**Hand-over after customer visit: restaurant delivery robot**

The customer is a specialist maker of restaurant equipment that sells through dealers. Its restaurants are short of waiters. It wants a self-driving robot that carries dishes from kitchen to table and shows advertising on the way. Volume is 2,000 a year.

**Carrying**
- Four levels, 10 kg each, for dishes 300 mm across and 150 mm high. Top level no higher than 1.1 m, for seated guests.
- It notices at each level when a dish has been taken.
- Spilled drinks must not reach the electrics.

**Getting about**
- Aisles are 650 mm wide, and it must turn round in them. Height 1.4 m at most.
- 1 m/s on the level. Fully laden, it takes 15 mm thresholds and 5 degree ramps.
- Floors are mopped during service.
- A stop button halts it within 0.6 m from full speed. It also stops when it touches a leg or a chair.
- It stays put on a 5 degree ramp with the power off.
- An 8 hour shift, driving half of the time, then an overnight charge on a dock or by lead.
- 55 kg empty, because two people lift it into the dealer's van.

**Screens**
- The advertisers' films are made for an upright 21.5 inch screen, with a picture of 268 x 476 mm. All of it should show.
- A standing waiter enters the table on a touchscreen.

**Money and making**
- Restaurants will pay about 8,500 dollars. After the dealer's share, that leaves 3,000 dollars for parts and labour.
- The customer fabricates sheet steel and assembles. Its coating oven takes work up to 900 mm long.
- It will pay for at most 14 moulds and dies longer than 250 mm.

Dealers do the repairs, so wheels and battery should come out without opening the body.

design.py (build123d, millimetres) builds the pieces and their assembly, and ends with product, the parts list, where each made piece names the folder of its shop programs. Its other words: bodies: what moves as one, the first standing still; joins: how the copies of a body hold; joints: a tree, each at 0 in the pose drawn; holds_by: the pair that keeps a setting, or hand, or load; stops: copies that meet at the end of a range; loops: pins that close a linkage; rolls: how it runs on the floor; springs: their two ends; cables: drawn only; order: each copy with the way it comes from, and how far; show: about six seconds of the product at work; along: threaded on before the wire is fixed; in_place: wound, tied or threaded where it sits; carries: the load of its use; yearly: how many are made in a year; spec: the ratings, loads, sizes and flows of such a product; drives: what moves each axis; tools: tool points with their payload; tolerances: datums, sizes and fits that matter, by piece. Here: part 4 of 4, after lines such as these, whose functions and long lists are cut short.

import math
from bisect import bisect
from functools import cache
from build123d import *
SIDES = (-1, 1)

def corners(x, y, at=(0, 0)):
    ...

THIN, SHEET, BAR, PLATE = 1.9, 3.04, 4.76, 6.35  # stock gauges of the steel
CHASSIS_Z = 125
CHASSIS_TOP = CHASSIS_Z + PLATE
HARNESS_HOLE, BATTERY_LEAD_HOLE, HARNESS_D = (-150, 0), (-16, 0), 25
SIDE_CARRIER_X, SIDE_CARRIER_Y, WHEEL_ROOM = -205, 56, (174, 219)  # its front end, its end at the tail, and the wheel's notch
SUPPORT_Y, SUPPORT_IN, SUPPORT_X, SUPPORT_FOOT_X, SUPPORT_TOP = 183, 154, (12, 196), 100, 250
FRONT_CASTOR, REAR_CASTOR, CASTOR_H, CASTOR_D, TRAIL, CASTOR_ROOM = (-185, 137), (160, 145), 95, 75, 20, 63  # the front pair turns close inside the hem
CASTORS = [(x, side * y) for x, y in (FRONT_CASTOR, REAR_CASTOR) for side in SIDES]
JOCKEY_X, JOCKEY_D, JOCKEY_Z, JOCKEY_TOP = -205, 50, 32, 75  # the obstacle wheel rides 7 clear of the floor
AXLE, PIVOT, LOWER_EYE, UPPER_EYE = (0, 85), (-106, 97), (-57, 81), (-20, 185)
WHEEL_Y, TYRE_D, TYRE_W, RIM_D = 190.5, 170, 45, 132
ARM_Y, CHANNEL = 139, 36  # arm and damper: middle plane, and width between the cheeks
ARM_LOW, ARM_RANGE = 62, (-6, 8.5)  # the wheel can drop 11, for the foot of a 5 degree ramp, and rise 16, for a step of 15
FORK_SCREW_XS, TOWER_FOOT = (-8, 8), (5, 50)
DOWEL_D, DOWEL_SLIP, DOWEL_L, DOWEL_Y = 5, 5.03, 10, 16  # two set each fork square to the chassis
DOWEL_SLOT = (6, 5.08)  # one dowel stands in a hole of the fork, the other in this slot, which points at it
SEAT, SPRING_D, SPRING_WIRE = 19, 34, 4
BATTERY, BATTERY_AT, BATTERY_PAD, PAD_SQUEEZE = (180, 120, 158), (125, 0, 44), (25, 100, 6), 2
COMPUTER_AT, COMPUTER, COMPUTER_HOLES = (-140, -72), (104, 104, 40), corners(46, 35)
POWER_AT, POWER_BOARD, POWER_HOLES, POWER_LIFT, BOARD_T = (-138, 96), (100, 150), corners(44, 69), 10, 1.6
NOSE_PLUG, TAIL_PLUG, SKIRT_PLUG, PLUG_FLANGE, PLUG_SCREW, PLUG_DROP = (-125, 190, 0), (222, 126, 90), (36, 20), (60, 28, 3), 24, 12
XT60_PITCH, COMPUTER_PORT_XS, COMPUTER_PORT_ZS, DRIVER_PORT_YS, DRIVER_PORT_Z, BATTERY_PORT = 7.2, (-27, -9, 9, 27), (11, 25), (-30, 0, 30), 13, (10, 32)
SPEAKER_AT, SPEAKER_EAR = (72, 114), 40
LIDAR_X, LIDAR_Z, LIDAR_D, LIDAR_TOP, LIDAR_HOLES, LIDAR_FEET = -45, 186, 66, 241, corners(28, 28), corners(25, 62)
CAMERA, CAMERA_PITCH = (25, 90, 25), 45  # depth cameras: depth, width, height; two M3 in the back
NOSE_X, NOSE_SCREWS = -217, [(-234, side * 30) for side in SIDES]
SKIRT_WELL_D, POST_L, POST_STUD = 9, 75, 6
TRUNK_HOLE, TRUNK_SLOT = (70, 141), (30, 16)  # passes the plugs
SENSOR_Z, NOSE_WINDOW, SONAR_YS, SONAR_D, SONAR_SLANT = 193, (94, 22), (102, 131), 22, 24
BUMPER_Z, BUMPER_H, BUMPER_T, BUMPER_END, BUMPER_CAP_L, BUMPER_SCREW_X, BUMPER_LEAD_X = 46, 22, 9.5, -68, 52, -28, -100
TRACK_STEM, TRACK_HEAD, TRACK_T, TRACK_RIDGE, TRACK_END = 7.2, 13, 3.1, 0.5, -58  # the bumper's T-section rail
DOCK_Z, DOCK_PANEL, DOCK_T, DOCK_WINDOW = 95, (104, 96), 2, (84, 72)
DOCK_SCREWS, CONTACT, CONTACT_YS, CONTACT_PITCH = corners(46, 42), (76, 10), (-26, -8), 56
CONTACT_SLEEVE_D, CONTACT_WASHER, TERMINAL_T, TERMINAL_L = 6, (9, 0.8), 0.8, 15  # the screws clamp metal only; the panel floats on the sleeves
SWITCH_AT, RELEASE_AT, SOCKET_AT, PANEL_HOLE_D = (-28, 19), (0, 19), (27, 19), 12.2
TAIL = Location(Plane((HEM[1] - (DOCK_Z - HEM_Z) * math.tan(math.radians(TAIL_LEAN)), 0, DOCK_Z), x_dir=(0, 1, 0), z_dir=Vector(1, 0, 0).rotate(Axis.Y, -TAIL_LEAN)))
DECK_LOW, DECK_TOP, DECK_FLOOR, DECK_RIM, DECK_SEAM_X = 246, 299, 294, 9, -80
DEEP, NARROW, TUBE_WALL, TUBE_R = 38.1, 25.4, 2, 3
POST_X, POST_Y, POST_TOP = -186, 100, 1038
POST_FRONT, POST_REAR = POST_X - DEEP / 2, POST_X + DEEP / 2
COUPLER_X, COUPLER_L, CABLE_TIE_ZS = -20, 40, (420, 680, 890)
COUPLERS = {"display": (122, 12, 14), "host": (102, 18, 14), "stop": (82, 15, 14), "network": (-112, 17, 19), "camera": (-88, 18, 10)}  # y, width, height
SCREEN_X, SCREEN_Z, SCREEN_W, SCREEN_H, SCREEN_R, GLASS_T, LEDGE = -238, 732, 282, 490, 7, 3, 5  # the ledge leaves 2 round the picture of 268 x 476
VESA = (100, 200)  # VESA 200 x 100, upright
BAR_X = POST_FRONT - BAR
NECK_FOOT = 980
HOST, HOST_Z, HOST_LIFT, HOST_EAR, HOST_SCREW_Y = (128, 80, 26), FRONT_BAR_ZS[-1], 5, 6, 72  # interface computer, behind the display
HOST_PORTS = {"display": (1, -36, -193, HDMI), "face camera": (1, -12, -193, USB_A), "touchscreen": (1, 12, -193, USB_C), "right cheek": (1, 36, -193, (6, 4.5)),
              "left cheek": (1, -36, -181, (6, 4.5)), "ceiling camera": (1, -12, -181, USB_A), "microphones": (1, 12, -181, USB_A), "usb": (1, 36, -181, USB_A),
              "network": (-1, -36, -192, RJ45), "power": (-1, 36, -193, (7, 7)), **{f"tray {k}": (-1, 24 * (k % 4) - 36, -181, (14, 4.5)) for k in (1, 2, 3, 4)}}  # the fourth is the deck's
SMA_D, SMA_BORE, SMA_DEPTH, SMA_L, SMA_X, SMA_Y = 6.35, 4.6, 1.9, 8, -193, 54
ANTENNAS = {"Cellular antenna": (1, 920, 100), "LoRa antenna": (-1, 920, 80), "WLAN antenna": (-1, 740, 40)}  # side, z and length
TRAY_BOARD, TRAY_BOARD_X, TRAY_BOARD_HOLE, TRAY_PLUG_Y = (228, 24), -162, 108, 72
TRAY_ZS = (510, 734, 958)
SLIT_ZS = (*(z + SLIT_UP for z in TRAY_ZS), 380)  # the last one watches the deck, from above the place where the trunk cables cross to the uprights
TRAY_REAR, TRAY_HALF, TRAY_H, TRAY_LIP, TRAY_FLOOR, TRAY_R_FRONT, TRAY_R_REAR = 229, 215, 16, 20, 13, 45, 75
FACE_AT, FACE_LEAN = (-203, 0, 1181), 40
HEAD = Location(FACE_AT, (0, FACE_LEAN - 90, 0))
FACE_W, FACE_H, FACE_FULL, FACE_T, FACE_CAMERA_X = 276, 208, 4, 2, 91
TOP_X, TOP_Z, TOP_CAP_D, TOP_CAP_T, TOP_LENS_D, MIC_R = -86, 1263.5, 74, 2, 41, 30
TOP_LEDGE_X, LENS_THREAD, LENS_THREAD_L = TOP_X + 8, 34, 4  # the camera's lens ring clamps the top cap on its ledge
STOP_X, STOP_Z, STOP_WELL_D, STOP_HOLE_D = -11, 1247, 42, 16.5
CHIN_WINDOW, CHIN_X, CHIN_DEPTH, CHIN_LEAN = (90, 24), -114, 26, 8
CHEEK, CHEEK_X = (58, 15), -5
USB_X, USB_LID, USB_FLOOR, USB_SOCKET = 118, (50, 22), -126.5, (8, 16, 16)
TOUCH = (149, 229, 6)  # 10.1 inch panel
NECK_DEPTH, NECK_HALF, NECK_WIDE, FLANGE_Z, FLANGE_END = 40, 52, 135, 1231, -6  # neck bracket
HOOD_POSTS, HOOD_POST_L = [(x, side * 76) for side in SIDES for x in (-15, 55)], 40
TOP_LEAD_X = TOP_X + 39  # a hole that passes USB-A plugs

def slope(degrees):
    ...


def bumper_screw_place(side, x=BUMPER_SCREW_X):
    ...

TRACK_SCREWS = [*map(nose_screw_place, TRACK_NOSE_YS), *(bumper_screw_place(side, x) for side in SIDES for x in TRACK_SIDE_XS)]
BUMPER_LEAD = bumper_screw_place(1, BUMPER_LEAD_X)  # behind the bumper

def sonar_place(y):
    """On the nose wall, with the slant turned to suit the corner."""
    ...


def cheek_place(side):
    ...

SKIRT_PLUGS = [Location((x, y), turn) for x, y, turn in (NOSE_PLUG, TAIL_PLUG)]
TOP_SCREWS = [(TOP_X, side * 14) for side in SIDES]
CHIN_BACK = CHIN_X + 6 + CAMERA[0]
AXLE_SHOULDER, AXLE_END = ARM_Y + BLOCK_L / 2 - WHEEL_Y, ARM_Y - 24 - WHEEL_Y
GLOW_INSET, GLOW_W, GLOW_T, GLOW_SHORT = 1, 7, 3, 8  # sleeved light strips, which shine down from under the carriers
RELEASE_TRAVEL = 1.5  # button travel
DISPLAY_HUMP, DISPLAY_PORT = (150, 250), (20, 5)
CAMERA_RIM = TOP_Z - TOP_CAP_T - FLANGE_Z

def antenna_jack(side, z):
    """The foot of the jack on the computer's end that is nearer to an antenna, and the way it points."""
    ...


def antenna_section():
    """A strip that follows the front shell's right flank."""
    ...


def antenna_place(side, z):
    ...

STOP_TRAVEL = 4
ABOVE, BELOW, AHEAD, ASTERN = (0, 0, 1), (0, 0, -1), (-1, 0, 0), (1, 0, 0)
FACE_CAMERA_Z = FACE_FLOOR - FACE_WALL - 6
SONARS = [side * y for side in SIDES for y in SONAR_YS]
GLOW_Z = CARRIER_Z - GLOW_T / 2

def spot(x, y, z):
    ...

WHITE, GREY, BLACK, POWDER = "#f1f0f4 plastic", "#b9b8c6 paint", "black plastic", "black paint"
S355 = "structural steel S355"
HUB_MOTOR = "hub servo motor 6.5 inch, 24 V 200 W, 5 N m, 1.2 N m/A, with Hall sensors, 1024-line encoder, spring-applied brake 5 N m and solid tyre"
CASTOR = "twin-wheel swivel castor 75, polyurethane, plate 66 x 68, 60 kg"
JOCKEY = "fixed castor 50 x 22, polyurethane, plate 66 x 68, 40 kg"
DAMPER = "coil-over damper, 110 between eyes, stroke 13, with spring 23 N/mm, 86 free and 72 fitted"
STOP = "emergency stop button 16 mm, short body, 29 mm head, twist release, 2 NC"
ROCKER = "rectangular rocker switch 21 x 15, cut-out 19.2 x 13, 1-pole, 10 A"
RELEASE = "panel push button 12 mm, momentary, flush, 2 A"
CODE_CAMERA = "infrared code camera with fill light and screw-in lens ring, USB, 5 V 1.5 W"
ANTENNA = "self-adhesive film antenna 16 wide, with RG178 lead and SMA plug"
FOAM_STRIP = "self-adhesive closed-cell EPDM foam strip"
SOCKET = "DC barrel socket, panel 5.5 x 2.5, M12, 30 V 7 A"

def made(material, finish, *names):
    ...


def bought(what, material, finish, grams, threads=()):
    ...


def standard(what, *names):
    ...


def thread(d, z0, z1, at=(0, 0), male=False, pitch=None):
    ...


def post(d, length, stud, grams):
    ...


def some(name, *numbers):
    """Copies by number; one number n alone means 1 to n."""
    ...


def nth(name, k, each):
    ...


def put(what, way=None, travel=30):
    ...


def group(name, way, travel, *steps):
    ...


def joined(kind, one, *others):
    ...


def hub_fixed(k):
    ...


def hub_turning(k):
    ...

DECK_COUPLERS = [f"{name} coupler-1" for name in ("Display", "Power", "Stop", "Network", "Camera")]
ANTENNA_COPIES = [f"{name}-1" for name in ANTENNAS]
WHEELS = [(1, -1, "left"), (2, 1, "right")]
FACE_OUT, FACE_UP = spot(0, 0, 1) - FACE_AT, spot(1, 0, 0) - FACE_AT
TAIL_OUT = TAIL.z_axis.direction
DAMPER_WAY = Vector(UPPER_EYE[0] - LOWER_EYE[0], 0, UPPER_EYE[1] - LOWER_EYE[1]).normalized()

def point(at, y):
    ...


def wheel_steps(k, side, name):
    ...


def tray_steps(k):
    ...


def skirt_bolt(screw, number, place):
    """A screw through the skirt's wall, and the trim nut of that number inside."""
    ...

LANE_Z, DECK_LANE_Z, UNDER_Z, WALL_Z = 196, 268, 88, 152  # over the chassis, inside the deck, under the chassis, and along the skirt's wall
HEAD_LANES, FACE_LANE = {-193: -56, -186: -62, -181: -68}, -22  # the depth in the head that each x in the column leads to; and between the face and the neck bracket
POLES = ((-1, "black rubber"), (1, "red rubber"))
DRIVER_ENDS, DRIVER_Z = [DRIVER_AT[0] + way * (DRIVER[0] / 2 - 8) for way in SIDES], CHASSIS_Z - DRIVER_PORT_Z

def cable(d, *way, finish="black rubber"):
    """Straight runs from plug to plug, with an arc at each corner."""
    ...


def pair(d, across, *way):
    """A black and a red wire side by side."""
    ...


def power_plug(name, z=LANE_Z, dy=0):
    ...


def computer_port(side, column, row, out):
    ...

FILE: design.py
def over_computer(side, column, row, out, z=LANE_Z):
    plug, corner = computer_port(side, column, row, out)
    return [plug, corner, (*corner[:2], z)]


def battery_lead(side, dy, y, top):
    """From a socket that is reached from below, up through its grommet."""
    x, socket = BATTERY_LEAD_HOLE[0], (side * BATTERY_PORT[0] + dy, BATTERY_AT[2] + BATTERY_PORT[1])
    return [(BATTERY_AT[0] - BATTERY[0] / 2 + 8, *socket), (x, *socket), (x, y + dy, CHASSIS_Z - 8), (x, y + dy, top)]


def grommet(x, y, top, low):
    return [(HARNESS_HOLE[0] + x, HARNESS_HOLE[1] + y, z) for z in (top, low)]


def driver_port(k, dy=0):
    return [(DRIVER_ENDS[0] - x, DRIVER_PORT_YS[k] + dy, DRIVER_Z) for x in (18, 0)]


def skirt_socket(k, dx, z):
    """From the height z into the upper or lower mouth of the nose plug (0) or the tail plug (1)."""
    mouth = CHASSIS_TOP + 2 if z > CHASSIS_TOP else CHASSIS_Z - PLUG_DROP + 8
    return [(SKIRT_PLUGS[k] * Pos(dx, 0, height)).position for height in (z, mouth)]


def tail_lead(at, depth, dx, z):
    """From the back of the dock panel along the tail, and up into its plug."""
    end, way_in = (TAIL * Pos(*at, -depth)).position, skirt_socket(1, dx, z)
    return [end, (TAIL_PLUG[0] + 12, end.Y, end.Z), (TAIL_PLUG[0], end.Y + 14, z), *way_in]


def contact_lead(pole, y, colour):
    end, z = (TAIL * Pos(TERMINAL_L - CONTACT_PITCH / 2, y, -CONTACT_WASHER[1] - 2)).position, UNDER_Z - 10 - pole * 2
    return cable(2.5, end, end + (0, 12, 0), (TAIL_PLUG[0], end.Y + 24, z), *skirt_socket(1, 5.5 + pole * 1.5, z), finish=colour)


def coupler_end(name, way):
    y, width, height = COUPLERS[name]
    return [(COUPLER_X + way * (COUPLER_L / 2 + x), y, SUPPORT_TOP + height / 2) for x in (-8, 12)]


def trunk(name, d, dx, below, top, above):
    """Two leads: up through a shoulder to the coupler in the deck, and on from there, tied to an upright as far as top."""
    side = math.copysign(1, COUPLERS[name][0])
    x, y, inward, tied = TRUNK_HOLE[0] + dx, side * TRUNK_HOLE[1], side * (64 - dx), (POST_X + dx, side * (POST_Y - NARROW / 2 - d / 2))
    return [cable(d, *below, (x, y, below[-1][2]), (x, y, DECK_LANE_Z), *coupler_end(name, 1)[::-1]),
            cable(d, *coupler_end(name, -1), (-115, inward, DECK_LANE_Z), (POST_REAR + 10, inward, DECK_LANE_Z), (POST_REAR + 10, inward, 310),
                  (*tied, CABLE_TIE_ZS[0] - 25), (*tied, top), *above)]


def host_port(name, z):
    """From the height z straight into a socket of the interface computer."""
    end, y, x, mouth = HOST_PORTS[name]
    return [(x, y, z), (x, y, HOST_Z + end * (HOST[1] / 2 - 8))]


def neck(x, y, up):
    """Up the neck bracket's channel, and on behind the face as far as up."""
    lane = spot(up, y, HEAD_LANES[x])
    return [Vector(x, y, lane.Z - (lane.X - x) / slope(FACE_LEAN)), lane]


def from_head(name, up):
    """A unit in the head brings its own lead down the neck, to be plugged in before the rear shell goes on."""
    end, y, x, mouth = HOST_PORTS[name]
    return [*neck(x, y, up)[::-1], host_port(name, NECK_FOOT)[1]]


def from_face(name, up):
    """Through the neck bracket's window."""
    return [spot(up, HOST_PORTS[name][1] * 0.8, FACE_LANE), *from_head(name, up)]


def tray_lead(k, x, low):
    """Hangs in a loop, so that it can be plugged in with the rear shell held off."""
    z = SLIT_ZS[k - 1]
    return cable(3, (TRAY_BOARD_X, TRAY_PLUG_Y, z), (x, TRAY_PLUG_Y, z), (x, TRAY_PLUG_Y, low), *host_port(f"tray {k}", low))


def antenna_lead(side, z):
    """From the strip's middle, between the display and an upright, to its jack."""
    feed, (foot, way) = (antenna_place(side, z) * Pos(antenna_section().face().center(CenterOf.MASS))).position, antenna_jack(side, z)
    return cable(1.8, feed, (feed.X, side * (POST_Y - NARROW / 2), z), (foot.X, foot.Y, z), foot + way * (SMA_L - SMA_DEPTH))


def display_port(side):
    x, y, z = BAR_X - DISPLAY_PORT[1], side * DISPLAY_PORT[0], SCREEN_Z + DISPLAY_HUMP[1] / 2
    return [(x, y, z - 8), (x, y, z + 18)]


def motor_lead(side, name):
    """Hangs in a loop between the driver and the hollow axle."""
    y = side * DRIVER_PORT_YS[2]
    lead = cable(6, (DRIVER_ENDS[1], y, DRIVER_Z), (-6, y, DRIVER_Z), (-6, y, 70), (-6, y + side * 24, 70))
    lead["through"] += [[f"{name} arm", point(AXLE, side * (WHEEL_Y + z)), (0, side, 0)] for z in (AXLE_END - 2, -3)]
    return lead


def sonar_lead(k):
    """Taped along the inside of the skirt to its right side, then down past the chassis plate."""
    back, z, dx = (sonar_place(sorted(SONARS)[k]) * Pos(0, 0, -21)).position, WALL_Z + 9 - 3 * k, 1.5 - 3 * k
    corner = [Vector(-140, 107, z) + Vector(-108, 0, 0).rotate(Axis.Z, -turn) for turn in range(0, 91, 30)]
    ahead = [at for at in [Vector(corner[0].X, back.Y + 24, z)] * (back.Y < 0) + corner if at.Y > back.Y + 20]
    x, y = NOSE_PLUG[0] + dx, corner[-1].Y + 2
    return cable(2, back, back + (12, 0, 0), (back.X + 12, back.Y, z), *ahead, (x, y, z), (x, y, UNDER_Z), *skirt_socket(0, dx, UNDER_Z))


def speaker_lead(side, column, dx, dy):
    plug, corner = computer_port(1, column, 0, -(COMPUTER_AT[1] + COMPUTER[1] / 2) + dy)
    top, low = grommet(dx, dy, corner[2], 100)
    return pair(1.4, (0.9, 0, 0.6), plug, (corner[0], corner[1] - 10, corner[2]), top, low, (-138, side * 24, 100), (-138, side * 94, 100), (20, side * 94, 112), (30, side * SPEAKER_AT[1], 112), (SPEAKER_AT[0] - 33, side * SPEAKER_AT[1], 112))

CABLES = [
    # battery, motor feed and the driver's signals
    *(cable(4, *battery_lead(1, -pole * XT60_PITCH / 2, 3, 147), (-108, 5 - pole * XT60_PITCH / 2, 147), (-108, 5 - pole * XT60_PITCH / 2, 195 + pole * 3), *power_plug("battery", 195 + pole * 3, pole * XT60_PITCH / 2)[::-1], finish=colour)
      for pole, colour in POLES),
    *(cable(4, *power_plug("motors", 187 + pole * 3, pole * XT60_PITCH / 2), *grommet(-1, -pole * 2.5, 187 + pole * 3, DRIVER_Z), driver_port(1, -pole * 2.5)[1], finish=colour) for pole, colour in POLES),
    cable(4, *power_plug("driver", 178), (-120, 80, 178), *grommet(-6, 5.5, 178, DRIVER_Z), (-153, DRIVER_PORT_YS[2], DRIVER_Z), driver_port(2)[1]),
    cable(2, *computer_port(1, 0, 0, 7), *grommet(-6, -5.5, CHASSIS_TOP + COMPUTER_PORT_ZS[0], DRIVER_Z), (-153, DRIVER_PORT_YS[0], DRIVER_Z), driver_port(0)[1]),
    *(motor_lead(side, name) for k, side, name in WHEELS),
    # tail panel
    cable(7.5, *power_plug("tail", 184), (-20, 104, 184), (190, 104, 184), *skirt_socket(1, 0, 184)),
    *pair(2.5, (1, 0, -1), *tail_lead(SOCKET_AT, 12, -6.5, UNDER_Z + 5)), cable(3, *tail_lead(RELEASE_AT, 19, -2.5, UNDER_Z)), cable(3, *tail_lead(SWITCH_AT, 18, 1, UNDER_Z - 4)),
    *(contact_lead(pole, y, colour) for (pole, colour), y in zip(POLES, CONTACT_YS)),
    # bumper, underglow and ultrasonic transducers
    cable(3.5, *power_plug("nose", 176), *skirt_socket(0, 6, 176)),
    cable(4, *skirt_socket(0, -6, 204)[::-1], (-150, 120, 204), *over_computer(1, 1, 1, 9, 204)[::-1]),
    *pair(1.4, ASTERN, *((BUMPER_LEAD * Pos(0, 0, z)).position for z in (TRACK_T + 0.6, -11)), (BUMPER_LEAD_X - 8, 216, UNDER_Z), *skirt_socket(0, 6, UNDER_Z)),
    *pair(1.4, ASTERN, (-99, 220, GLOW_Z), (-99, 200, GLOW_Z), (-99, 200, UNDER_Z - 12), *skirt_socket(0, 10, UNDER_Z - 12)),
    *pair(1.4, ASTERN, *((261, side * (SIDE_CARRIER_Y + GLOW_SHORT), GLOW_Z) for side in SIDES)),
    *pair(1.4, (0, 0.8, 0.6), (-252.5, 70, GLOW_Z), (-234, 70, GLOW_Z), (-204, 70, 118), (-149, 70, 118), (-149, 160, 118), (-135, 176, UNDER_Z + 8), *skirt_socket(0, -10, UNDER_Z + 8)),
    *map(sonar_lead, range(4)),
    # navigation computer
    cable(3.5, *over_computer(1, 0, 1, 8, 198), *power_plug("computer", 198)[::-1]),
    cable(3, *computer_port(1, 3, 0, 11), *battery_lead(-1, 0, -6.5, 143)[::-1]),
    cable(3, *computer_port(1, 3, 1, 16), (LIDAR_X, 0, 160), (LIDAR_X, 0, LIDAR_Z)),
    cable(3, *over_computer(-1, 0, 1, 14), (NOSE_X + 12, -66, SENSOR_Z), (NOSE_X - 12, -66, SENSOR_Z), (NOSE_X - 12, -CAMERA[1] / 2, SENSOR_Z)),
    cable(2.5, *over_computer(1, 2, 1, 7, 192), (-180, 100, 192), *power_plug("bus", 192)[::-1]),
    *speaker_lead(-1, 1, 5, -5.5), *speaker_lead(1, 2, 5, 5.5),
    # trunks to the column and the head
    *trunk("display", 4, -5.5, power_plug("display", 204), 905, [(POST_X - 10, 70, 935), (display_port(1)[1][0], 46, 935), (display_port(1)[1][0], DISPLAY_PORT[0], 915), display_port(1)[0]]),
    *trunk("host", 5, 0, power_plug("host", 198), 695, host_port("power", 745)),
    *trunk("stop", 3.5, 5.5, [*power_plug("stop", 199), (0, 148, 199), (35, 145, 191)], 950, [(POST_X, 24, 1000), *neck(POST_X, 24, 100), (STOP_X - 26, 8, STOP_Z - 36), (STOP_X - 4, 1, STOP_Z - 20)]),
    *trunk("network", 5, -3.5, over_computer(-1, 3, 1, 19, 204), 695, host_port("network", 745)),
    *trunk("camera", 4, 3.5, over_computer(-1, 2, 1, 26, 198), 950,
           [(POST_X, -24, 1000), *neck(POST_X, -24, -8), spot(-8, -24, -28), spot(-24, -62, -28), spot(CHIN_BACK - 12, -62, -CHIN_DEPTH), spot(CHIN_BACK - 12, -CAMERA[1] / 2, -CHIN_DEPTH)]),
    # interface computer
    cable(4, display_port(-1)[0], (*display_port(-1)[1][:2], 930), *host_port("display", 930)),
    tray_lead(1, -181, 470), tray_lead(2, -172, 660), tray_lead(3, -178, 735), tray_lead(4, -181, 330),
    *(antenna_lead(side, z) for side, z, length in ANTENNAS.values()),
    cable(3, spot(-50, 90, -FACE_T - TOUCH[2]), spot(-50, 90, FACE_LANE), spot(50, 70, FACE_LANE), *from_face("touchscreen", 50)),
    cable(3, spot(FACE_CAMERA_X, 0, FACE_CAMERA_Z), spot(FACE_CAMERA_X, 0, FACE_LANE), spot(FACE_CAMERA_X - 10, -66, FACE_LANE), *from_face("face camera", 50)),
    cable(3, (TOP_X + TOP_LENS_D / 2, -2, FLANGE_Z + 14), (TOP_LEAD_X, -2, FLANGE_Z + 14), (TOP_LEAD_X, -2, FLANGE_Z - 20), *from_head("ceiling camera", 70)),
    cable(3, (TOP_X + MIC_R, 0, TOP_Z - TOP_CAP_T - 5), (TOP_X + MIC_R, 0, FLANGE_Z + 17), (TOP_LEAD_X - 3, 4, FLANGE_Z + 4), (TOP_LEAD_X - 3, 4, FLANGE_Z - 20), *from_head("microphones", 70)),
    cable(3, *(spot(USB_X, 0, USB_FLOOR + USB_SOCKET[2] + z) for z in (0, 12)), spot(USB_X - 24, 30, -90), *from_head("usb", 60)),
    *(wire for k, side, name in WHEELS
      for wire in pair(1.2, FACE_UP, *((HEAD * cheek_place(side) * Pos(0, 0, z)).position for z in (-5.6, -12)), spot(CHEEK_X, side * 134, -32), spot(12, side * 90, FACE_LANE - 8), *from_face(f"{name} cheek", 12))),
]


product = {
    "name": "Restaurant delivery robot with an advertising column",
    "yearly": 2000,
    "pieces": {
        **made(S355, POWDER, "Chassis plate", "Chassis rib", "Castor bracket", "Obstacle bracket", "Carrier stay", "Bumper carrier", "Side carrier", "Left deck support", "Right deck support", "Damper lug",
               "Swing arm", "Pivot tube", "Axle block", "Foot beam", "Deck rail", "Deck tie", "Deck spine", "Frame gusset", "Upright", "Front bar", "Neck bar", "Tray bar"),
        **made(S355, "zinc steel", "Pivot fork", "Axle cap", "Neck bracket", "Neck cheek"),
        **made("steel DC01", "zinc steel", "Battery cradle", "Battery strap", "Lidar bracket", "Nose bracket", "Chin bracket"),
        **made("stainless steel 303", "stainless steel", "Pivot pin", "Eye pin"),
        **made("ABS", WHITE, "Skirt", "Lidar hatch", "Deck cover", "Front shell", "Bezel", "Crown", "Hood", "Top cap"),
        **made("ABS", "#dedde6 plastic", "Rear shell"),
        **made("ABS", BLACK, "Deck pan", "Bumper cap"),
        **made("ABS V0", BLACK, "Dock panel", "Splash guard"),
        **made("aluminium 6063-T6", "aluminium", "Bumper rail"),
        **made("ABS", "#45444f plastic", "Tray liner"),
        **made("TPE", WHITE, "USB lid"),
        **made("PC", "#1c1b22 plastic", "Nose window", "Sensor window"),
        **made("acrylic", "#1c1b22 plastic", "Chin window"),
        **made("PC", "#6ff0f0 plastic", "Light bar", "Cheek lamp"),
        **made("rubber EPDM", "black rubber", "Bumper", "Sonar bezel"),
        **made("silicone", "#bebdca rubber", "Tray mat", "Deck mat"),
        **made("aluminium A380", GREY, "Tray"),
        **made("aluminium A380", "#45444f paint", "Tray arm"),
        **made("brass C260", "nickel", "Dock contact"),
        **made("FR4", "green", "Power board", "Tray board"),
        "Hub stator": bought(HUB_MOTOR, "steel", "steel", 930),
        "Hub winding": bought(HUB_MOTOR, "copper", "copper", 420),
        "Hub encoder": bought(HUB_MOTOR, "FR4", "green plastic", 10),
        "Hub brake": bought(HUB_MOTOR, "steel", "zinc steel", 230),
        "Hub bearing inner ring": bought(HUB_MOTOR, "steel", "steel", 14),
        "Hub bearing outer ring": bought(HUB_MOTOR, "steel", "steel", 25),
        "Hub rotor": bought(HUB_MOTOR, "aluminium", "dark grey paint", 600),
        "Hub magnets": bought(HUB_MOTOR, "neodymium", "nickel", 180),
        "Hub cover": bought(HUB_MOTOR, "aluminium", "dark grey paint", 150),
        "Tyre": bought(HUB_MOTOR, "rubber", "black rubber", 440),
        "Castor plate": bought(CASTOR, "steel", "zinc steel", 150),
        "Castor fork": bought(CASTOR, "steel", "zinc steel", 140),
        "Castor wheel": bought(CASTOR, "polyurethane", BLACK, 130),
        "Obstacle fork": bought(JOCKEY, "steel", "zinc steel", 150),
        "Obstacle wheel": bought(JOCKEY, "polyurethane", BLACK, 40),
        "Damper body": bought(DAMPER, "aluminium", POWDER, 75),
        "Damper rod": bought(DAMPER, "steel", "chrome", 70),
        "Damper spring": bought(DAMPER, "spring steel", POWDER, 75),
        "Pivot bush": bought("flanged plain bush 10 x 12 x 10, flange 18, plastic", "filled pa6 with solid lubricant", "dark grey plastic", 0.7),
        "Battery": bought("lithium iron phosphate battery pack 25.6 V 25 Ah, with protection board, thermistor and 30 A blade fuse", "ABS", "blue plastic", 6200),
        "Battery pad": bought("self-adhesive EPDM foam pad 100 x 25 x 6", "foam", "black rubber", 2),
        "Servo driver": bought("dual hub servo driver 24 V, 2 x 15 A, CAN, with quick-stop and torque-off inputs and brake terminals", "aluminium", POWDER, 430),
        "Navigation computer": bought("fanless navigation computer 24 V 15 W, with inertial unit, CAN, sensor inputs and audio amplifier", "aluminium", "aluminium", 520),
        "Interface computer": bought("cased Android computer 12 V 8 W, with 4G, Wi-Fi and LoRa radios on SMA jacks, Ethernet, HDMI, USB, and logic outputs and I2C ports for lights and sensors", "aluminium", "aluminium", 300),
        "Cellular antenna": bought(f"{ANTENNA}, 100 long, 698 to 2690 MHz", "polyimide", BLACK, 0.8),
        "LoRa antenna": bought(f"{ANTENNA}, 80 long, 863 to 928 MHz", "polyimide", BLACK, 0.6),
        "WLAN antenna": bought(f"{ANTENNA}, 40 long, 2.4 and 5 GHz", "polyimide", BLACK, 0.3),
        "Speaker": bought("boxed loudspeaker 4 ohm 5 W, IP65, with plastic cone and sealed plug", "ABS", BLACK, 55),
        "Lidar": bought("2D lidar 360 degrees, 30 m, 5 V 2 W", "PC", BLACK, 190, [thread(3, 0, 8, at) for at in LIDAR_HOLES]),
        "Depth camera": bought("depth camera 90 x 25 x 25, USB, 5 V 2 W", "aluminium", BLACK, 75, [thread(3, 0, 6, (side * CAMERA_PITCH / 2, 0)) for side in SIDES]),
        "Ceiling camera": bought(CODE_CAMERA, "aluminium", BLACK, 45, [*(thread(3, 0, 7, (0, y)) for x, y in TOP_SCREWS), thread(LENS_THREAD, CAMERA_RIM, CAMERA_RIM - LENS_THREAD_L - 1, pitch=0.5)]),
        "Lens ring": bought(CODE_CAMERA, "aluminium", BLACK, 5, [thread(LENS_THREAD, 0, -TOP_CAP_T - LENS_THREAD_L, male=True, pitch=0.5)]),
        "Face camera": bought("camera module 2 MP, USB, 5 V 0.5 W", "PC", "dark grey plastic", 6),
        "Microphone array": bought("six-microphone ring array with gasket and plug-in lead, USB, 5 V 0.3 W", "FR4", BLACK, 12),
        "Ultrasonic transducer": bought("ultrasonic transducer 16 mm, 40 kHz", "aluminium", BLACK, 4),
        "Bumper switch": bought("safety tape switch 8 x 2.5, normally open, with 8.2 kilohm end resistor", "PVC", "yellow plastic", 22),
        "Underglow strip": bought("self-adhesive side-bend LED strip 7 x 3 in a PVC sleeve, blue, 240 long, 12 V 0.7 W", "PVC", "#35b5f5 plastic", 7),
        "Side glow strip": bought("self-adhesive side-bend LED strip 7 x 3 in a PVC sleeve, blue, 570 long, 12 V 1.7 W", "PVC", "#35b5f5 plastic", 17),
        "Cheek LED strip": bought("LED strip 40 x 8, 5 V 0.3 W", "FR4", "white plastic", 1),
        "Display": bought("open-frame LCD 21.5 inch, 1920 x 1080, with driver, 24 V 20 W, VESA 200 x 100", "steel", BLACK, 2300, [thread(4, 0, 9, at) for at in corners(VESA[0] / 2, VESA[1] / 2)]),
        "Display glass": bought("toughened cover glass 282 x 490 x 3, tinted", "glass", "#0f1b2d plastic", 1036),
        "Glass tape": bought("double-sided acrylic foam tape 1.1 thick, die cut", "foam", "black rubber", 6),
        "Face tape": bought("double-sided acrylic foam tape 0.8 thick, die cut", "foam", "black rubber", 4),
        "Deck seal": bought(f"{FOAM_STRIP} 6 x 3", "foam", "grey rubber", 2),
        "Tray seal": bought(f"{FOAM_STRIP} 6 x 3, 225 long", "foam", "grey rubber", 0.7),
        "Arm seal": bought(f"{FOAM_STRIP} 4 x 2, 530 long", "foam", "grey rubber", 0.8),
        # Each ranger learns the distances to the empty mat in its 64 zones. A dish is what comes nearer than those and lies within the tray, so that neither the mat nor a passer-by counts
        "Tray ranger": bought("infrared time-of-flight ranging module, 8 x 8 zones, 60 degrees, 20 to 3500 mm, I2C, 5 V 0.1 W at 2 Hz", "FR4", BLACK, 1.5),
        "Ranger gasket": bought("self-adhesive black foam light seal 11 x 9 x 3, two apertures", "foam", "black rubber", 0.1),
        "Touchscreen": bought("touchscreen LCD 10.1 inch, 1200 x 1920, 5 V 3 W", "glass", BLACK, 230),
        "Face glass": bought("toughened cover glass 276 x 208 x 2, tinted", "glass", "#151515 plastic", 265),
        "USB socket": bought("USB-A snap-in panel socket with lead", "PBT", BLACK, 5),
        "Main switch": bought(ROCKER, "pa66", BLACK, 4),
        "Release switch": bought(RELEASE, "stainless steel 304", "stainless steel", 5, [thread(12, 0, -12, male=True, pitch=0.75)]),
        "Release button": bought(RELEASE, "stainless steel 304", "stainless steel", 0.8),
        "Release nut": bought(RELEASE, "nickel brass", "nickel", 1.1, [thread(12, -2, -5, pitch=0.75)]),
        "Contact sleeve": bought("round spacer M3 x 2, bore 3.2, outside 6, nickel-plated brass", "brass", "nickel", 0.35),
        "Contact washer": bought("large washer ISO7093 M3, 9 x 0.8, nickel-plated brass", "brass", "nickel", 0.4),
        "Contact terminal": bought("bare crimp ring terminal 1.5 mm2, M3, tinned copper", "copper", "tin", 0.6),
        "Charge socket": bought(SOCKET, "pa6", BLACK, 3, [thread(12, 0, -14, male=True, pitch=1)]),
        "Socket nut": bought(SOCKET, "brass", "nickel", 2, [thread(12, 0, 4.3, pitch=1)]),
        "Stop button body": bought(STOP, "pa6", BLACK, 8, [thread(16, 0, -11, male=True, pitch=1)]),
        "Stop button head": bought(STOP, "pa6", "red plastic", 6),
        "Stop button nut": bought(STOP, "pa6", "grey plastic", 1.5, [thread(16, 0, 4, pitch=1)]),
        "Grommet": bought("snap bushing for a 25 mm hole, 21 bore, 6.4 mm panel", "pa66", BLACK, 2),
        "Head grommet": bought("snap bushing for a 25 mm hole, 21 bore, 3.1 mm panel", "pa66", BLACK, 1.5),
        "Lead bush": bought("nylon insulating shoulder bush for a 3.4 mm hole, 2.9 bore, 6 long", "pa66", "white plastic", 0.1),
        "Nose plug": bought("flanged latching through-panel connector, 12-way, 9 A", "pa66", BLACK, 18),
        "Tail plug": bought("flanged latching through-panel connector, 8-way, 9 A", "pa66", BLACK, 16),
        "Display coupler": bought("sealed latching in-line plug pair, 2-way, 9 A", "pa66", "white plastic", 5),
        "Stop coupler": bought("sealed latching in-line plug pair, 3-way, 9 A", "pa66", "white plastic", 6),
        "Power coupler": bought("sealed latching in-line plug pair, 4-way, 9 A", "pa66", "white plastic", 7),
        "Network coupler": bought("in-line coupler RJ45", "ABS", BLACK, 9),
        "Camera coupler": bought("in-line coupler USB-A", "ABS", BLACK, 7),
        "Cable tie": bought("nylon harness tie, 4.8 wide, drawn tight and cut flush", "pa66", "white plastic", 1),
        "Cover nut": bought("blind rivet nut M4, flat head, sheet 0.5-3, steel", "zinc steel", "zinc steel", 1.4, [thread(4, -5.5, -10)]),
        "Skirt post": post(4, POST_L, POST_STUD, 27),
        "Guard post": post(4, POST_L, POST_STUD, 27),
        "Hood post": post(4, HOOD_POST_L, 8, 14),
        "Board standoff": post(3, POWER_LIFT, 6, 2.2),
        **standard("CLINCH M5", "Castor nut"), **standard("CLINCH M6", "Support nut"), **standard("INSERT M4x8", "Hood insert", "Bezel insert"), **standard("ISO2338 5x10", "Fork dowel"),
        **standard("DIN6799 8", "Pivot clip"), **standard("DIN6799 6", "Eye clip"), **standard("ISO10511 M3", "Trim nut", "Contact nut"),
        **standard("ISO4762 M6x10", "Fork screw"), **standard("ISO4762 M6x12", "Rail screw", "Arm screw"),
        **standard("ISO4762 M5x8", "Strap screw", "Cradle screw", "Neck screw"), **standard("ISO4762 M5x10", "Castor screw"), **standard("ISO4762 M5x16", "Axle screw"),
        **standard("ISO4762 M4x8", "Underside screw", "Computer screw", "Bracket screw", "Plug screw"), **standard("ISO4762 M4x10", "Hood screw", "Bezel screw", "Interface screw"),
        **standard("ISO4762 M4x12", "Display screw", "Tray screw"),
        **standard("ISO4762 M3x6", "Board screw", "Camera screw", "Chin screw"), **standard("ISO4762 M3x8", "Lidar screw", "Ceiling camera screw"),
        **standard("ISO7380 M4x10", "Skirt screw", "Guard screw", "Rear shell screw"), **standard("ISO7380 M3x12", "Trim screw"),
        **standard("ISO10642 M3x12", "Contact screw", "Bumper screw"), **standard("ISO10642 M4x16", "Cover screw"),
        **standard("TAPPING 2.9x9.5", "Hatch screw", "Tray board screw"), **standard("TAPPING 4.2x9.5", "Pan screw"), **standard("TAPPING 4.2x16", "Front shell screw", "Crown screw"),
    },
    "bodies": {
        "body": ["Chassis plate-1"],
        **{f"{name} arm": [f"Swing arm-{k}", f"Pivot tube-{k}", *nth("Pivot bush", k, 2), f"Axle block-{k}", f"Axle cap-{k}", *nth("Axle screw", k, 4), f"Eye pin-{k}", f"Eye clip-{k}", *hub_fixed(k)]
           for k, side, name in WHEELS},
        **{f"{name} wheel": hub_turning(k) for k, side, name in WHEELS},
        **{f"{name} damper": [f"Damper body-{k}", f"Damper spring-{k}"] for k, side, name in WHEELS},
        **{f"{name} damper rod": [f"Damper rod-{k}"] for k, side, name in WHEELS},
        **{f"castor fork {k}": [f"Castor fork-{k}"] for k in range(1, 5)},
        **{f"castor wheel {k}": [f"Castor wheel-{k}"] for k in range(1, 5)},
        "obstacle wheel": ["Obstacle wheel-1"],
        "stop button": ["Stop button head-1"],
        "release button": ["Release button-1"],
    },
    "joins": [
        # MIG fillets
        *joined("weld", "Chassis plate-1", *some("Chassis rib", 2), *some("Castor bracket", 4), "Obstacle bracket-1", *some("Carrier stay", 8), "Left deck support-1", "Right deck support-1", *some("Damper lug", 4)),
        *joined("weld", "Bumper carrier-1", *some("Carrier stay", 2)), *(join for k in (1, 2) for join in joined("weld", f"Side carrier-{k}", *some("Carrier stay", 3 * k, 3 * k + 2))),
        *(join for k in (1, 2) for join in joined("weld", f"Swing arm-{k}", f"Pivot tube-{k}", f"Axle block-{k}") + joined("weld", f"Frame gusset-{k}", "Foot beam-1", f"Deck rail-{k}")),
        *joined("weld", "Foot beam-1", *some("Deck rail", 2), *some("Upright", 2)), *joined("weld", "Deck tie-1", *some("Deck rail", 2)),
        *joined("weld", "Deck spine-1", "Foot beam-1", "Deck tie-1"), *joined("weld", "Neck bracket-1", *some("Neck cheek", 2)),
        *(join for upright in some("Upright", 2) for join in joined("weld", upright, *some("Front bar", 3), "Neck bar-1", *some("Tray bar", 3))),
        *(join for k in (1, 2) for join in joined("press", f"Pivot tube-{k}", *nth("Pivot bush", k, 2))),
        *joined("press", "Chassis plate-1", *some("Fork dowel", 4)),  # m6 in H7
        *joined("press", "Skirt-1", "Lead bush-1"),
        *([f"Sonar bezel-{k}", f"Ultrasonic transducer-{k}", "press"] for k in range(1, 5)),
        *(join for k, bracket in enumerate(some("Castor bracket", 4) + ["Obstacle bracket-1"], 1) for join in joined("press", bracket, *nth("Castor nut", k, 4))),
        *joined("press", "Left deck support-1", *nth("Support nut", 1, 3)), *joined("press", "Right deck support-1", *nth("Support nut", 2, 3)),
        *joined("press", "Hood-1", *some("Hood insert", 4)), *joined("press", "Bezel-1", *some("Bezel insert", 2)),  # knurled, and melted in with a hot tip
        *(join for k in (1, 2) for join in joined("crimp", f"Deck rail-{k}", *nth("Cover nut", k, 2))), *joined("crimp", "Deck tie-1", "Cover nut-5"),
        *joined("snap", "Chassis plate-1", *some("Grommet", 2)), *joined("snap", "Neck bracket-1", "Head grommet-1"), *joined("snap", "Dock panel-1", "Main switch-1"),
        *joined("snap", "Hood-1", "USB socket-1", "USB lid-1"), *joined("snap", "Bumper rail-1", "Bumper-1"),
        *(join for k in (1, 2, 3, 4) for join in joined("solder", f"Tray board-{k}", *nth("Tray ranger", k, 2))),
        *(join for k in (1, 2) for join in joined("tie", f"Upright-{k}", *nth("Cable tie", k, 3))),
        *joined("rests", "Deck mat-1", "Deck cover-1"), *([f"Tray mat-{k}", f"Tray-{k}", "rests"] for k in (1, 2, 3)),
        # Cyanoacrylate on rubber, acrylic adhesive on the rest
        *joined("glue", "Skirt-1", "Nose window-1", *some("Sonar bezel", 4)), *joined("glue", "Rear shell-1", *some("Sensor window", 4), *some("Light bar", 4)),
        *([f"Tray-{k}", f"Tray liner-{k}", "glue"] for k in (1, 2, 3)),
        *joined("glue", "Bezel-1", "Chin window-1", *some("Cheek lamp", 2)), *joined("glue", "Face glass-1", "Touchscreen-1"),
        *joined("glue", "Bumper rail-1", "Bumper switch-1"), *joined("glue", "Bumper carrier-1", "Underglow strip-1"), *([f"Side carrier-{k}", f"Side glow strip-{k}", "glue"] for k in (1, 2)),
        *joined("glue", "Deck pan-1", *DECK_COUPLERS), *joined("glue", "Rear shell-1", "Deck seal-1"), *([f"Tray ranger-{k}", f"Ranger gasket-{k}", "glue"] for k in range(1, 9)),
        *(join for k in (1, 2, 3) for join in joined("glue", f"Tray-{k}", f"Tray seal-{k}") + joined("glue", f"Tray arm-{k}", f"Arm seal-{k}")),
        *joined("glue", "Front shell-1", *ANTENNA_COPIES),
        *joined("glue", "Glass tape-1", "Front shell-1", "Display glass-1"), *joined("glue", "Face tape-1", "Bezel-1", "Face glass-1"), *joined("glue", "Bezel-1", "Face camera-1"), *joined("glue", "Top cap-1", "Microphone array-1"),
        *(join for k in (1, 2) for join in joined("glue", f"Cheek lamp-{k}", f"Cheek LED strip-{k}") + joined("glue", f"Battery strap-{k}", f"Battery pad-{k}")),
    ],
    "joints": [
        *(joint for k, side, name in WHEELS for joint in (
            # The floor holds the arm against its spring
            {"name": f"{name} suspension", "type": "hinge", "on": "body", "moves": f"{name} arm", "at": point(PIVOT, side * ARM_Y), "axis": [0, -1, 0], "range": ARM_RANGE, "holds_by": "load"},
            {"name": f"{name} wheel", "type": "hinge", "on": f"{name} arm", "moves": f"{name} wheel", "at": point(AXLE, side * WHEEL_Y), "axis": [0, -1, 0]},
            {"name": f"{name} damper eye", "type": "hinge", "on": "body", "moves": f"{name} damper", "at": point(UPPER_EYE, side * ARM_Y), "axis": [0, 1, 0]},
            {"name": f"{name} damper stroke", "type": "slide", "on": f"{name} damper", "moves": f"{name} damper rod", "at": point(LOWER_EYE, side * ARM_Y), "axis": DAMPER_WAY})),
        *(joint for k, (x, y) in enumerate(CASTORS, 1) for joint in (
            {"name": f"castor swivel {k}", "type": "hinge", "on": "body", "moves": f"castor fork {k}", "at": [x, y, CASTOR_H - 10], "axis": [0, 0, 1]},
            {"name": f"castor wheel {k}", "type": "hinge", "on": f"castor fork {k}", "moves": f"castor wheel {k}", "at": [x + TRAIL, y, CASTOR_D / 2], "axis": [0, -1, 0]})),
        {"name": "obstacle wheel", "type": "hinge", "on": "body", "moves": "obstacle wheel", "at": [JOCKEY_X, 0, JOCKEY_Z], "axis": [0, -1, 0]},
        {"name": "stop button", "type": "slide", "on": "body", "moves": "stop button", "at": [STOP_X, 0, STOP_Z], "axis": BELOW, "range": [0, STOP_TRAVEL], "holds_by": ["Stop button body-1", "Stop button head-1"]},  # a twist lets its latch go
        {"name": "release button", "type": "slide", "on": "body", "moves": "release button", "at": (TAIL * Pos(*RELEASE_AT, DOCK_T)).position, "axis": -TAIL_OUT, "range": [0, RELEASE_TRAVEL], "holds_by": "hand"},
    ],
    "loops": [{"between": [f"{name} damper rod", f"{name} arm"], "at": point(LOWER_EYE, side * ARM_Y), "axis": [0, 1, 0]} for k, side, name in WHEELS],
    "stops": [{"joint": f"{name} suspension", "at": end, "between": [f"Damper rod-{k}", f"Damper body-{k}"]} for k, side, name in WHEELS for end in ARM_RANGE],
    "springs": [{"copy": f"Damper spring-{k}", "from": [f"{name} damper rod", point(LOWER_EYE, side * ARM_Y) + DAMPER_WAY * SEAT], "to": [f"{name} damper", point(UPPER_EYE, side * ARM_Y) - DAMPER_WAY * SEAT]}
                for k, side, name in WHEELS],
    # At 1.2 N m/A a motor draws 4.2 A at its rating and 12.5 A at its peak. Each brake holds 5 N m, where 5 degrees ask 3.7
    "drives": [{"joint": f"{name} wheel", "by": [f"Hub stator-{k}", f"Hub rotor-{k}"], "rated": 5, "peak": 15, "speed": 675, "brake": True} for k, side, name in WHEELS],
    "rolls": {"along": AHEAD, "wheels": [[f"{name} wheel", f"Tyre-{k}"] for k, side, name in WHEELS] + [[f"castor wheel {k}", f"Castor wheel-{k}"] for k in range(1, 5)]},
    "tools": [{"on": f"Tray-{k}", "at": [40, 0, z + TRAY_H], "payload_kg": 10} for k, z in enumerate(TRAY_ZS, 1)] + [{"on": "Deck cover-1", "at": [50, 0, DECK_TOP], "payload_kg": 10}],
    "carries": [{"on": [copy], "newtons": 100} for copy in (*some("Tray", 3), "Deck cover-1")],
    # Rails; the battery's own 30 A blade fuse lies ahead of them all
    #   25.6 V motors: battery > power board relay K1 (35 A) > servo driver, on 4 mm2 wires and XT60 plugs; 8.4 A at the motors' rating, 25 A at their peak
    #   25.6 V logic, 5 A blade fuse, 2.6 A: battery > main switch > navigation computer with lidar and depth cameras (0.8 A), display (0.8 A), both converters and the stop loop
    #   25.6 V stop loop, 1.1 A resettable fuse: the driver's torque-off input; one contact of the stop button > the driver's enable input;
    #     the other > the coil of K1, 47 ohm that precharge the driver, and the release button
    #   25.6 V brakes, 0.6 A to lift and 0.15 A to hold: from behind K1, or from the stop loop while the release button is held. For a longer push, the touchscreen has a hold-to-run key
    #   12 V, 3 A: converter U1 > interface computer (0.7 A), three underglow strips (0.35 A) and the bumper switch
    #   5 V, 3 A: converter U2 > chassis controller, and through the interface computer > touchscreen, head cameras, microphones, cheek and tray lights and eight tray rangers (1.6 A)
    #   charge, 10 A blade fuse: dock contacts and socket, each through its own ideal diode, with a bleeder that keeps it dead while open > battery, 6.5 A;
    #     on 1.5 mm2 wires as far as the tail plug, and from there in a cable of 8 x 0.75 mm2, with the main switch and the release button
    # Loads and inputs
    #   each hub motor with its Hall sensors, encoder and brake: one channel of the servo driver (15 A) and its brake terminals, by a 6 mm lead through the hollow axle
    #   servo driver, chassis controller (on the power board) and the battery's protection board: CAN from the navigation computer, a lead each
    #   bumper switch, stop button, release button and both charge inputs: read by the chassis controller, which has the low sides of enable, torque-off, K1 and the brakes
    #   lidar, both depth cameras, four ultrasonic transducers (by the nose plug), two speakers: navigation computer; Ethernet from there to the interface computer
    #   display (HDMI), touchscreen, face and ceiling camera, microphones, USB socket, cheek lights, four tray boards (I2C), the 4G, LoRa and Wi-Fi antennas: interface computer, a lead each
    # Stopping
    #   The stop button drops the enable by wire. The driver then slows at 1 m/s2: 1 s and 0.5 m from full speed. A capacitor holds K1 for 1.5 s;
    #   then the motors are cut and the brakes close, as they do at any loss of power.
    #   Laden (102 kg), that is 41 N on a tyre that keeps 150 N, and needs a friction of 0.27, or 0.35 on 1 degree. On steeper slopes it runs at 0.3 m/s and slows at 0.2 m/s2,
    #   which needs 0.30 on 5 degrees; parked there nose down it needs 0.30 too. That is a wet ramp's friction, and leaves nothing for a slipperier one.
    #   The bumper cuts torque, K1 and the brake coils at once, by wire, so that nothing drives on. The brakes stop it laden at 1.4 m/s2: in 33 mm from the 0.3 m/s
    #   to which lidar and cameras slow it near anything, and in 360 mm from full speed.
    #   Either stop is latched until it is cleared on the touchscreen. A robot that still presses its bumper is drawn back by hand, with the release button.
    # Energy, as means over a shift in which it drives half of the time: computers 18 W, lidar and depth cameras 6, dimmed display 14, head 6, lights 3,
    #   converters and driver 6, motors 14, brakes and relay 3. These 70 W run 8 h on 90% of 640 Wh; with everything at its rating and full trays, 90 W run 6.4 h.
    "cables": CABLES,
    # Service: battery and its fuse, wheels, castors, servo driver, speakers and the skirt's two plugs are reached from below, with every shell in place; for battery, wheels and driver the splash guard comes off first. The bumper peels off its rail and bares the switch.
    # The interface computer, its antennas, the tray boards and the head's screws lie behind the rear shell. With the lens ring and top cap off, two screws from behind free the bezel, glass and touchscreen as one;
    # hood, crown and stop button follow. For the power board with its two blade fuses, the navigation computer and the nose sensors, the upper body lifts off whole
    # (deck cover, couplers, rail screws), then the unplugged skirt.
    "order": [
        put("Chassis plate-1"), put(some("Chassis rib", 2), BELOW),
        *(step for k, bracket in enumerate(some("Castor bracket", 4) + ["Obstacle bracket-1"], 1)
          for step in group(f"hanger {k}", BELOW, 40, put(bracket), put(nth("Castor nut", k, 4), ABOVE, 10))),
        put(some("Carrier stay", 8), BELOW), put(["Bumper carrier-1", *some("Side carrier", 2)], BELOW),
        *(step for k, side, name in WHEELS for step in group(f"{name} support", ABOVE, 40, put(f"{name.capitalize()} deck support-1"), put(nth("Support nut", k, 3), BELOW, 10))),
        put(some("Damper lug", 4), ABOVE), put(some("Fork dowel", 4), ABOVE, 15), put(some("Pivot fork", 2), BELOW, 60), put(some("Fork screw", 4), BELOW, 50),
        put(["Servo driver-1", *some("Speaker", 2)], BELOW, 50), put(some("Underside screw", 8), BELOW, 40), put(some("Grommet", 2), ABOVE, 15),
        *(step for wheel in WHEELS for step in wheel_steps(*wheel)),
        *(put([f"Castor plate-{k}", f"Castor fork-{k}", f"Castor wheel-{k}"], BELOW, 100) for k in range(1, 5)),
        put(["Obstacle fork-1", "Obstacle wheel-1"], BELOW, 60), put(some("Castor screw", 20), BELOW, 110),
        *(step for k in (1, 2) for step in group(f"strap {k}", ABOVE, 30, put(f"Battery strap-{k}"), put(f"Battery pad-{k}", BELOW, 70))), put(some("Strap screw", 4), ABOVE),
        *group("battery", BELOW, 150, put("Battery cradle-1"), put("Battery-1", ABOVE, 90)), put(some("Cradle screw", 4), BELOW, 90),
        put(some("Guard post", 4), BELOW), put("Splash guard-1", BELOW), put(some("Guard screw", 4), BELOW),
        put("Nose bracket-1", ABOVE), put(some("Bracket screw", 2), ABOVE), put("Depth camera-1", AHEAD), put(some("Camera screw", 2), ASTERN, 15),
        *group("lidar", ABOVE, 60, put("Lidar bracket-1"), put("Lidar-1", ABOVE), put(some("Lidar screw", 4), BELOW, 20)), put(some("Bracket screw", 3, 6), ABOVE),
        put("Navigation computer-1", ABOVE, 50), put(some("Computer screw", 4), ABOVE, 50),
        put(some("Board standoff", 4) + some("Skirt post", 5), ABOVE), put("Power board-1", ABOVE), put(some("Board screw", 4), ABOVE),
        put(["Nose plug-1", "Tail plug-1"], ABOVE), put(some("Plug screw", 4), ABOVE), put(["Underglow strip-1", *some("Side glow strip", 2)], BELOW, 10),
        {"group": "dock", "steps": [put("Dock panel-1"), put(["Main switch-1", "Charge socket-1", *some("Contact sleeve", 4)], TAIL_OUT), put(["Release switch-1", "Release button-1"], TAIL_OUT),
                                    put(["Socket nut-1", "Release nut-1"], -TAIL_OUT, 25), put(some("Dock contact", 2), TAIL_OUT), put(some("Contact screw", 4), TAIL_OUT),
                                    *(put(some(name, count), -TAIL_OUT, 20) for name, count in (("Contact washer", 4), ("Contact terminal", 2), ("Contact nut", 4)))]},
        *({"group": f"sonar {k}", "steps": [put(f"Sonar bezel-{k}"), put(f"Ultrasonic transducer-{k}", AHEAD, 30)]} for k in range(1, 5)),

        *group("skirt", ABOVE, 260, put("Skirt-1"), put("Nose window-1", AHEAD, 20), *(put(f"@sonar {k}", AHEAD, 35) for k in range(1, 5)),
               put("@dock", TAIL_OUT, 30), put(some("Trim screw", 4), TAIL_OUT, 20), put(some("Trim nut", 4), -TAIL_OUT, 10), put("Bumper rail-1", AHEAD, 230),
               *(step for k, place in enumerate(TRACK_SCREWS, 1) for step in skirt_bolt(f"Bumper screw-{k}", k + 6, place)),
               put("Lead bush-1", -BUMPER_LEAD.z_axis.direction, 10), put("Bumper switch-1", AHEAD, 220), put("Bumper-1", AHEAD, 220),
               *(step for k, side, name in WHEELS for step in (put(f"Bumper cap-{k}", (0, side, 0), 15), *skirt_bolt(f"Trim screw-{k + 4}", k + 4, bumper_screw_place(side))))),
        put(some("Skirt screw", 5), ABOVE), put("Lidar hatch-1", ABOVE, 40), put(some("Hatch screw", 4), ABOVE),
        *group("frame", ABOVE, 40, put("Foot beam-1"), put(some("Deck rail", 2), ASTERN), put("Deck tie-1", ABOVE, 50), put("Deck spine-1", ABOVE, 50), put(some("Upright", 2), ABOVE),
               *(put(f"Frame gusset-{k}", (0, side, 0), 10) for k, side, name in WHEELS),
               put([*some("Front bar", 3), "Neck bar-1"], AHEAD), put(some("Tray bar", 3), ASTERN), put(some("Cover nut", 5), ABOVE, 15), put("Deck pan-1", BELOW), put(some("Pan screw", 7), BELOW),
               put(DECK_COUPLERS, ABOVE)),
        put(some("Rail screw", 6), ABOVE, 55), put("Display-1", AHEAD), put(some("Display screw", 4), ASTERN), put("Interface computer-1", ASTERN, 50), put(some("Interface screw", 2), ASTERN, 40),
        *group("column front", AHEAD, 200, put("Front shell-1"), put("Glass tape-1", AHEAD), put("Display glass-1", AHEAD)), put(some("Front shell screw", 8), ASTERN), put(ANTENNA_COPIES, ASTERN),
        {"group": "crown", "steps": [put("Crown-1"), put(["Stop button body-1", "Stop button head-1"], ABOVE), put("Stop button nut-1", BELOW, 20)]},
        {"group": "hood", "steps": [put("Hood-1"), put(some("Hood insert", 4), FACE_OUT, 15), put(some("Hood post", 4), FACE_OUT, 15), put("USB socket-1", -FACE_OUT), put("USB lid-1", -FACE_OUT, 35)]},
        {"group": "chin camera", "steps": [put("Chin bracket-1"), put("Depth camera-2", -FACE_UP), put(some("Camera screw", 3, 4), FACE_UP, 15)]},
        {"group": "face", "steps": [put("Face glass-1"), put("Touchscreen-1", -FACE_OUT)]},
        {"group": "bezel", "steps": [put("Bezel-1"), put(some("Bezel insert", 2), -FACE_OUT, 15), put("Chin window-1", -FACE_UP, 10), put(some("Cheek lamp", 2), -FACE_OUT, 20),
                                     put(some("Cheek LED strip", 2), -FACE_OUT, 20), put("Face camera-1", -FACE_OUT, 10), put("Face tape-1", FACE_OUT, 10), put("@face", FACE_OUT)]},
        {"group": "microphones", "steps": [put("Top cap-1"), put("Microphone array-1", BELOW)]},
        # The leads of the ceiling camera and the microphones are laid in the bare bracket, and the bezel's as it is offered up; the microphones' plugs in through the top opening
        *group("head", ABOVE, 160, put("Neck bracket-1"), put(some("Neck cheek", 2), -FACE_OUT, 50), put(["Ceiling camera-1", "Head grommet-1"], ABOVE), put(some("Ceiling camera screw", 2), BELOW, 15),
               put("@crown", ABOVE, 45), put(some("Crown screw", 4), BELOW),
               put("@hood", BELOW, 260), put(some("Hood screw", 4), FACE_OUT), put("@chin camera", FACE_OUT), put(some("Chin screw", 2), FACE_OUT),
               put("@bezel", FACE_OUT, 90), put(some("Bezel screw", 2), -FACE_OUT, 60), put("@microphones", ABOVE, 15), put("Lens ring-1", ABOVE, 15)),
        put(some("Neck screw", 4), ASTERN), {"put": some("Cable tie", 6), "in_place": "tied"},
        *({"group": f"tray board {k}", "steps": [put(f"Tray board-{k}"), put(nth("Tray ranger", k, 2), ASTERN, 20), put(nth("Ranger gasket", k, 2), ASTERN, 10)]} for k in (1, 2, 3, 4)),
        *group("column back", ASTERN, 200, put("Rear shell-1"), put("Deck seal-1", ASTERN, 70), put(some("Sensor window", 4), AHEAD, 15), put(some("Light bar", 4), AHEAD, 15),
               *(put(f"@tray board {k}", AHEAD, 25) for k in (1, 2, 3, 4)), put(some("Tray board screw", 8), AHEAD, 15)),
        put(some("Rear shell screw", 6), ASTERN, 35), put("Deck cover-1", ABOVE, 70), put(some("Cover screw", 5), ABOVE), put("Deck mat-1", ABOVE, 10),
        *(step for k in (1, 2, 3) for step in tray_steps(k)),
    ],
    "show": [
        {"light": True, "seconds": 0.5},
        {"move": {"roll": 700}, "seconds": 2},
        {"move": {"left suspension": ARM_RANGE[1], "right suspension": ARM_RANGE[1]}, "seconds": 0.5},
        {"move": {"left suspension": 0, "right suspension": 0}, "seconds": 0.5},
        {"move": {f"castor swivel {k}": 180 for k in range(1, 5)}, "seconds": 1},
        {"move": {"roll": 0}, "seconds": 2},
    ],
    # The fork seats on its web, is located by the dowel's hole and is set square by the slot's flanks
    "tolerances": {"Pivot fork": {"datums": [[0, 0, 0], [0, -DOWEL_Y, SHEET / 2], [DOWEL_SLOT[1] / 2, DOWEL_Y, SHEET / 2]],
                                  "features": [*({"at": [side * DOWEL_SLOT[1] / 2, DOWEL_Y, SHEET / 2], "place": 0.02} for side in SIDES),
                                               *({"at": [x, 0, SHEET / 2], "size": "H13"} for x in FORK_SCREW_XS)]}},
    "spec": {"size": [551, 484, 1265], "grams": 61800, "volts": 25.6, "watts": 70, "run_hours": 8},  # watts: the mean over a shift
}
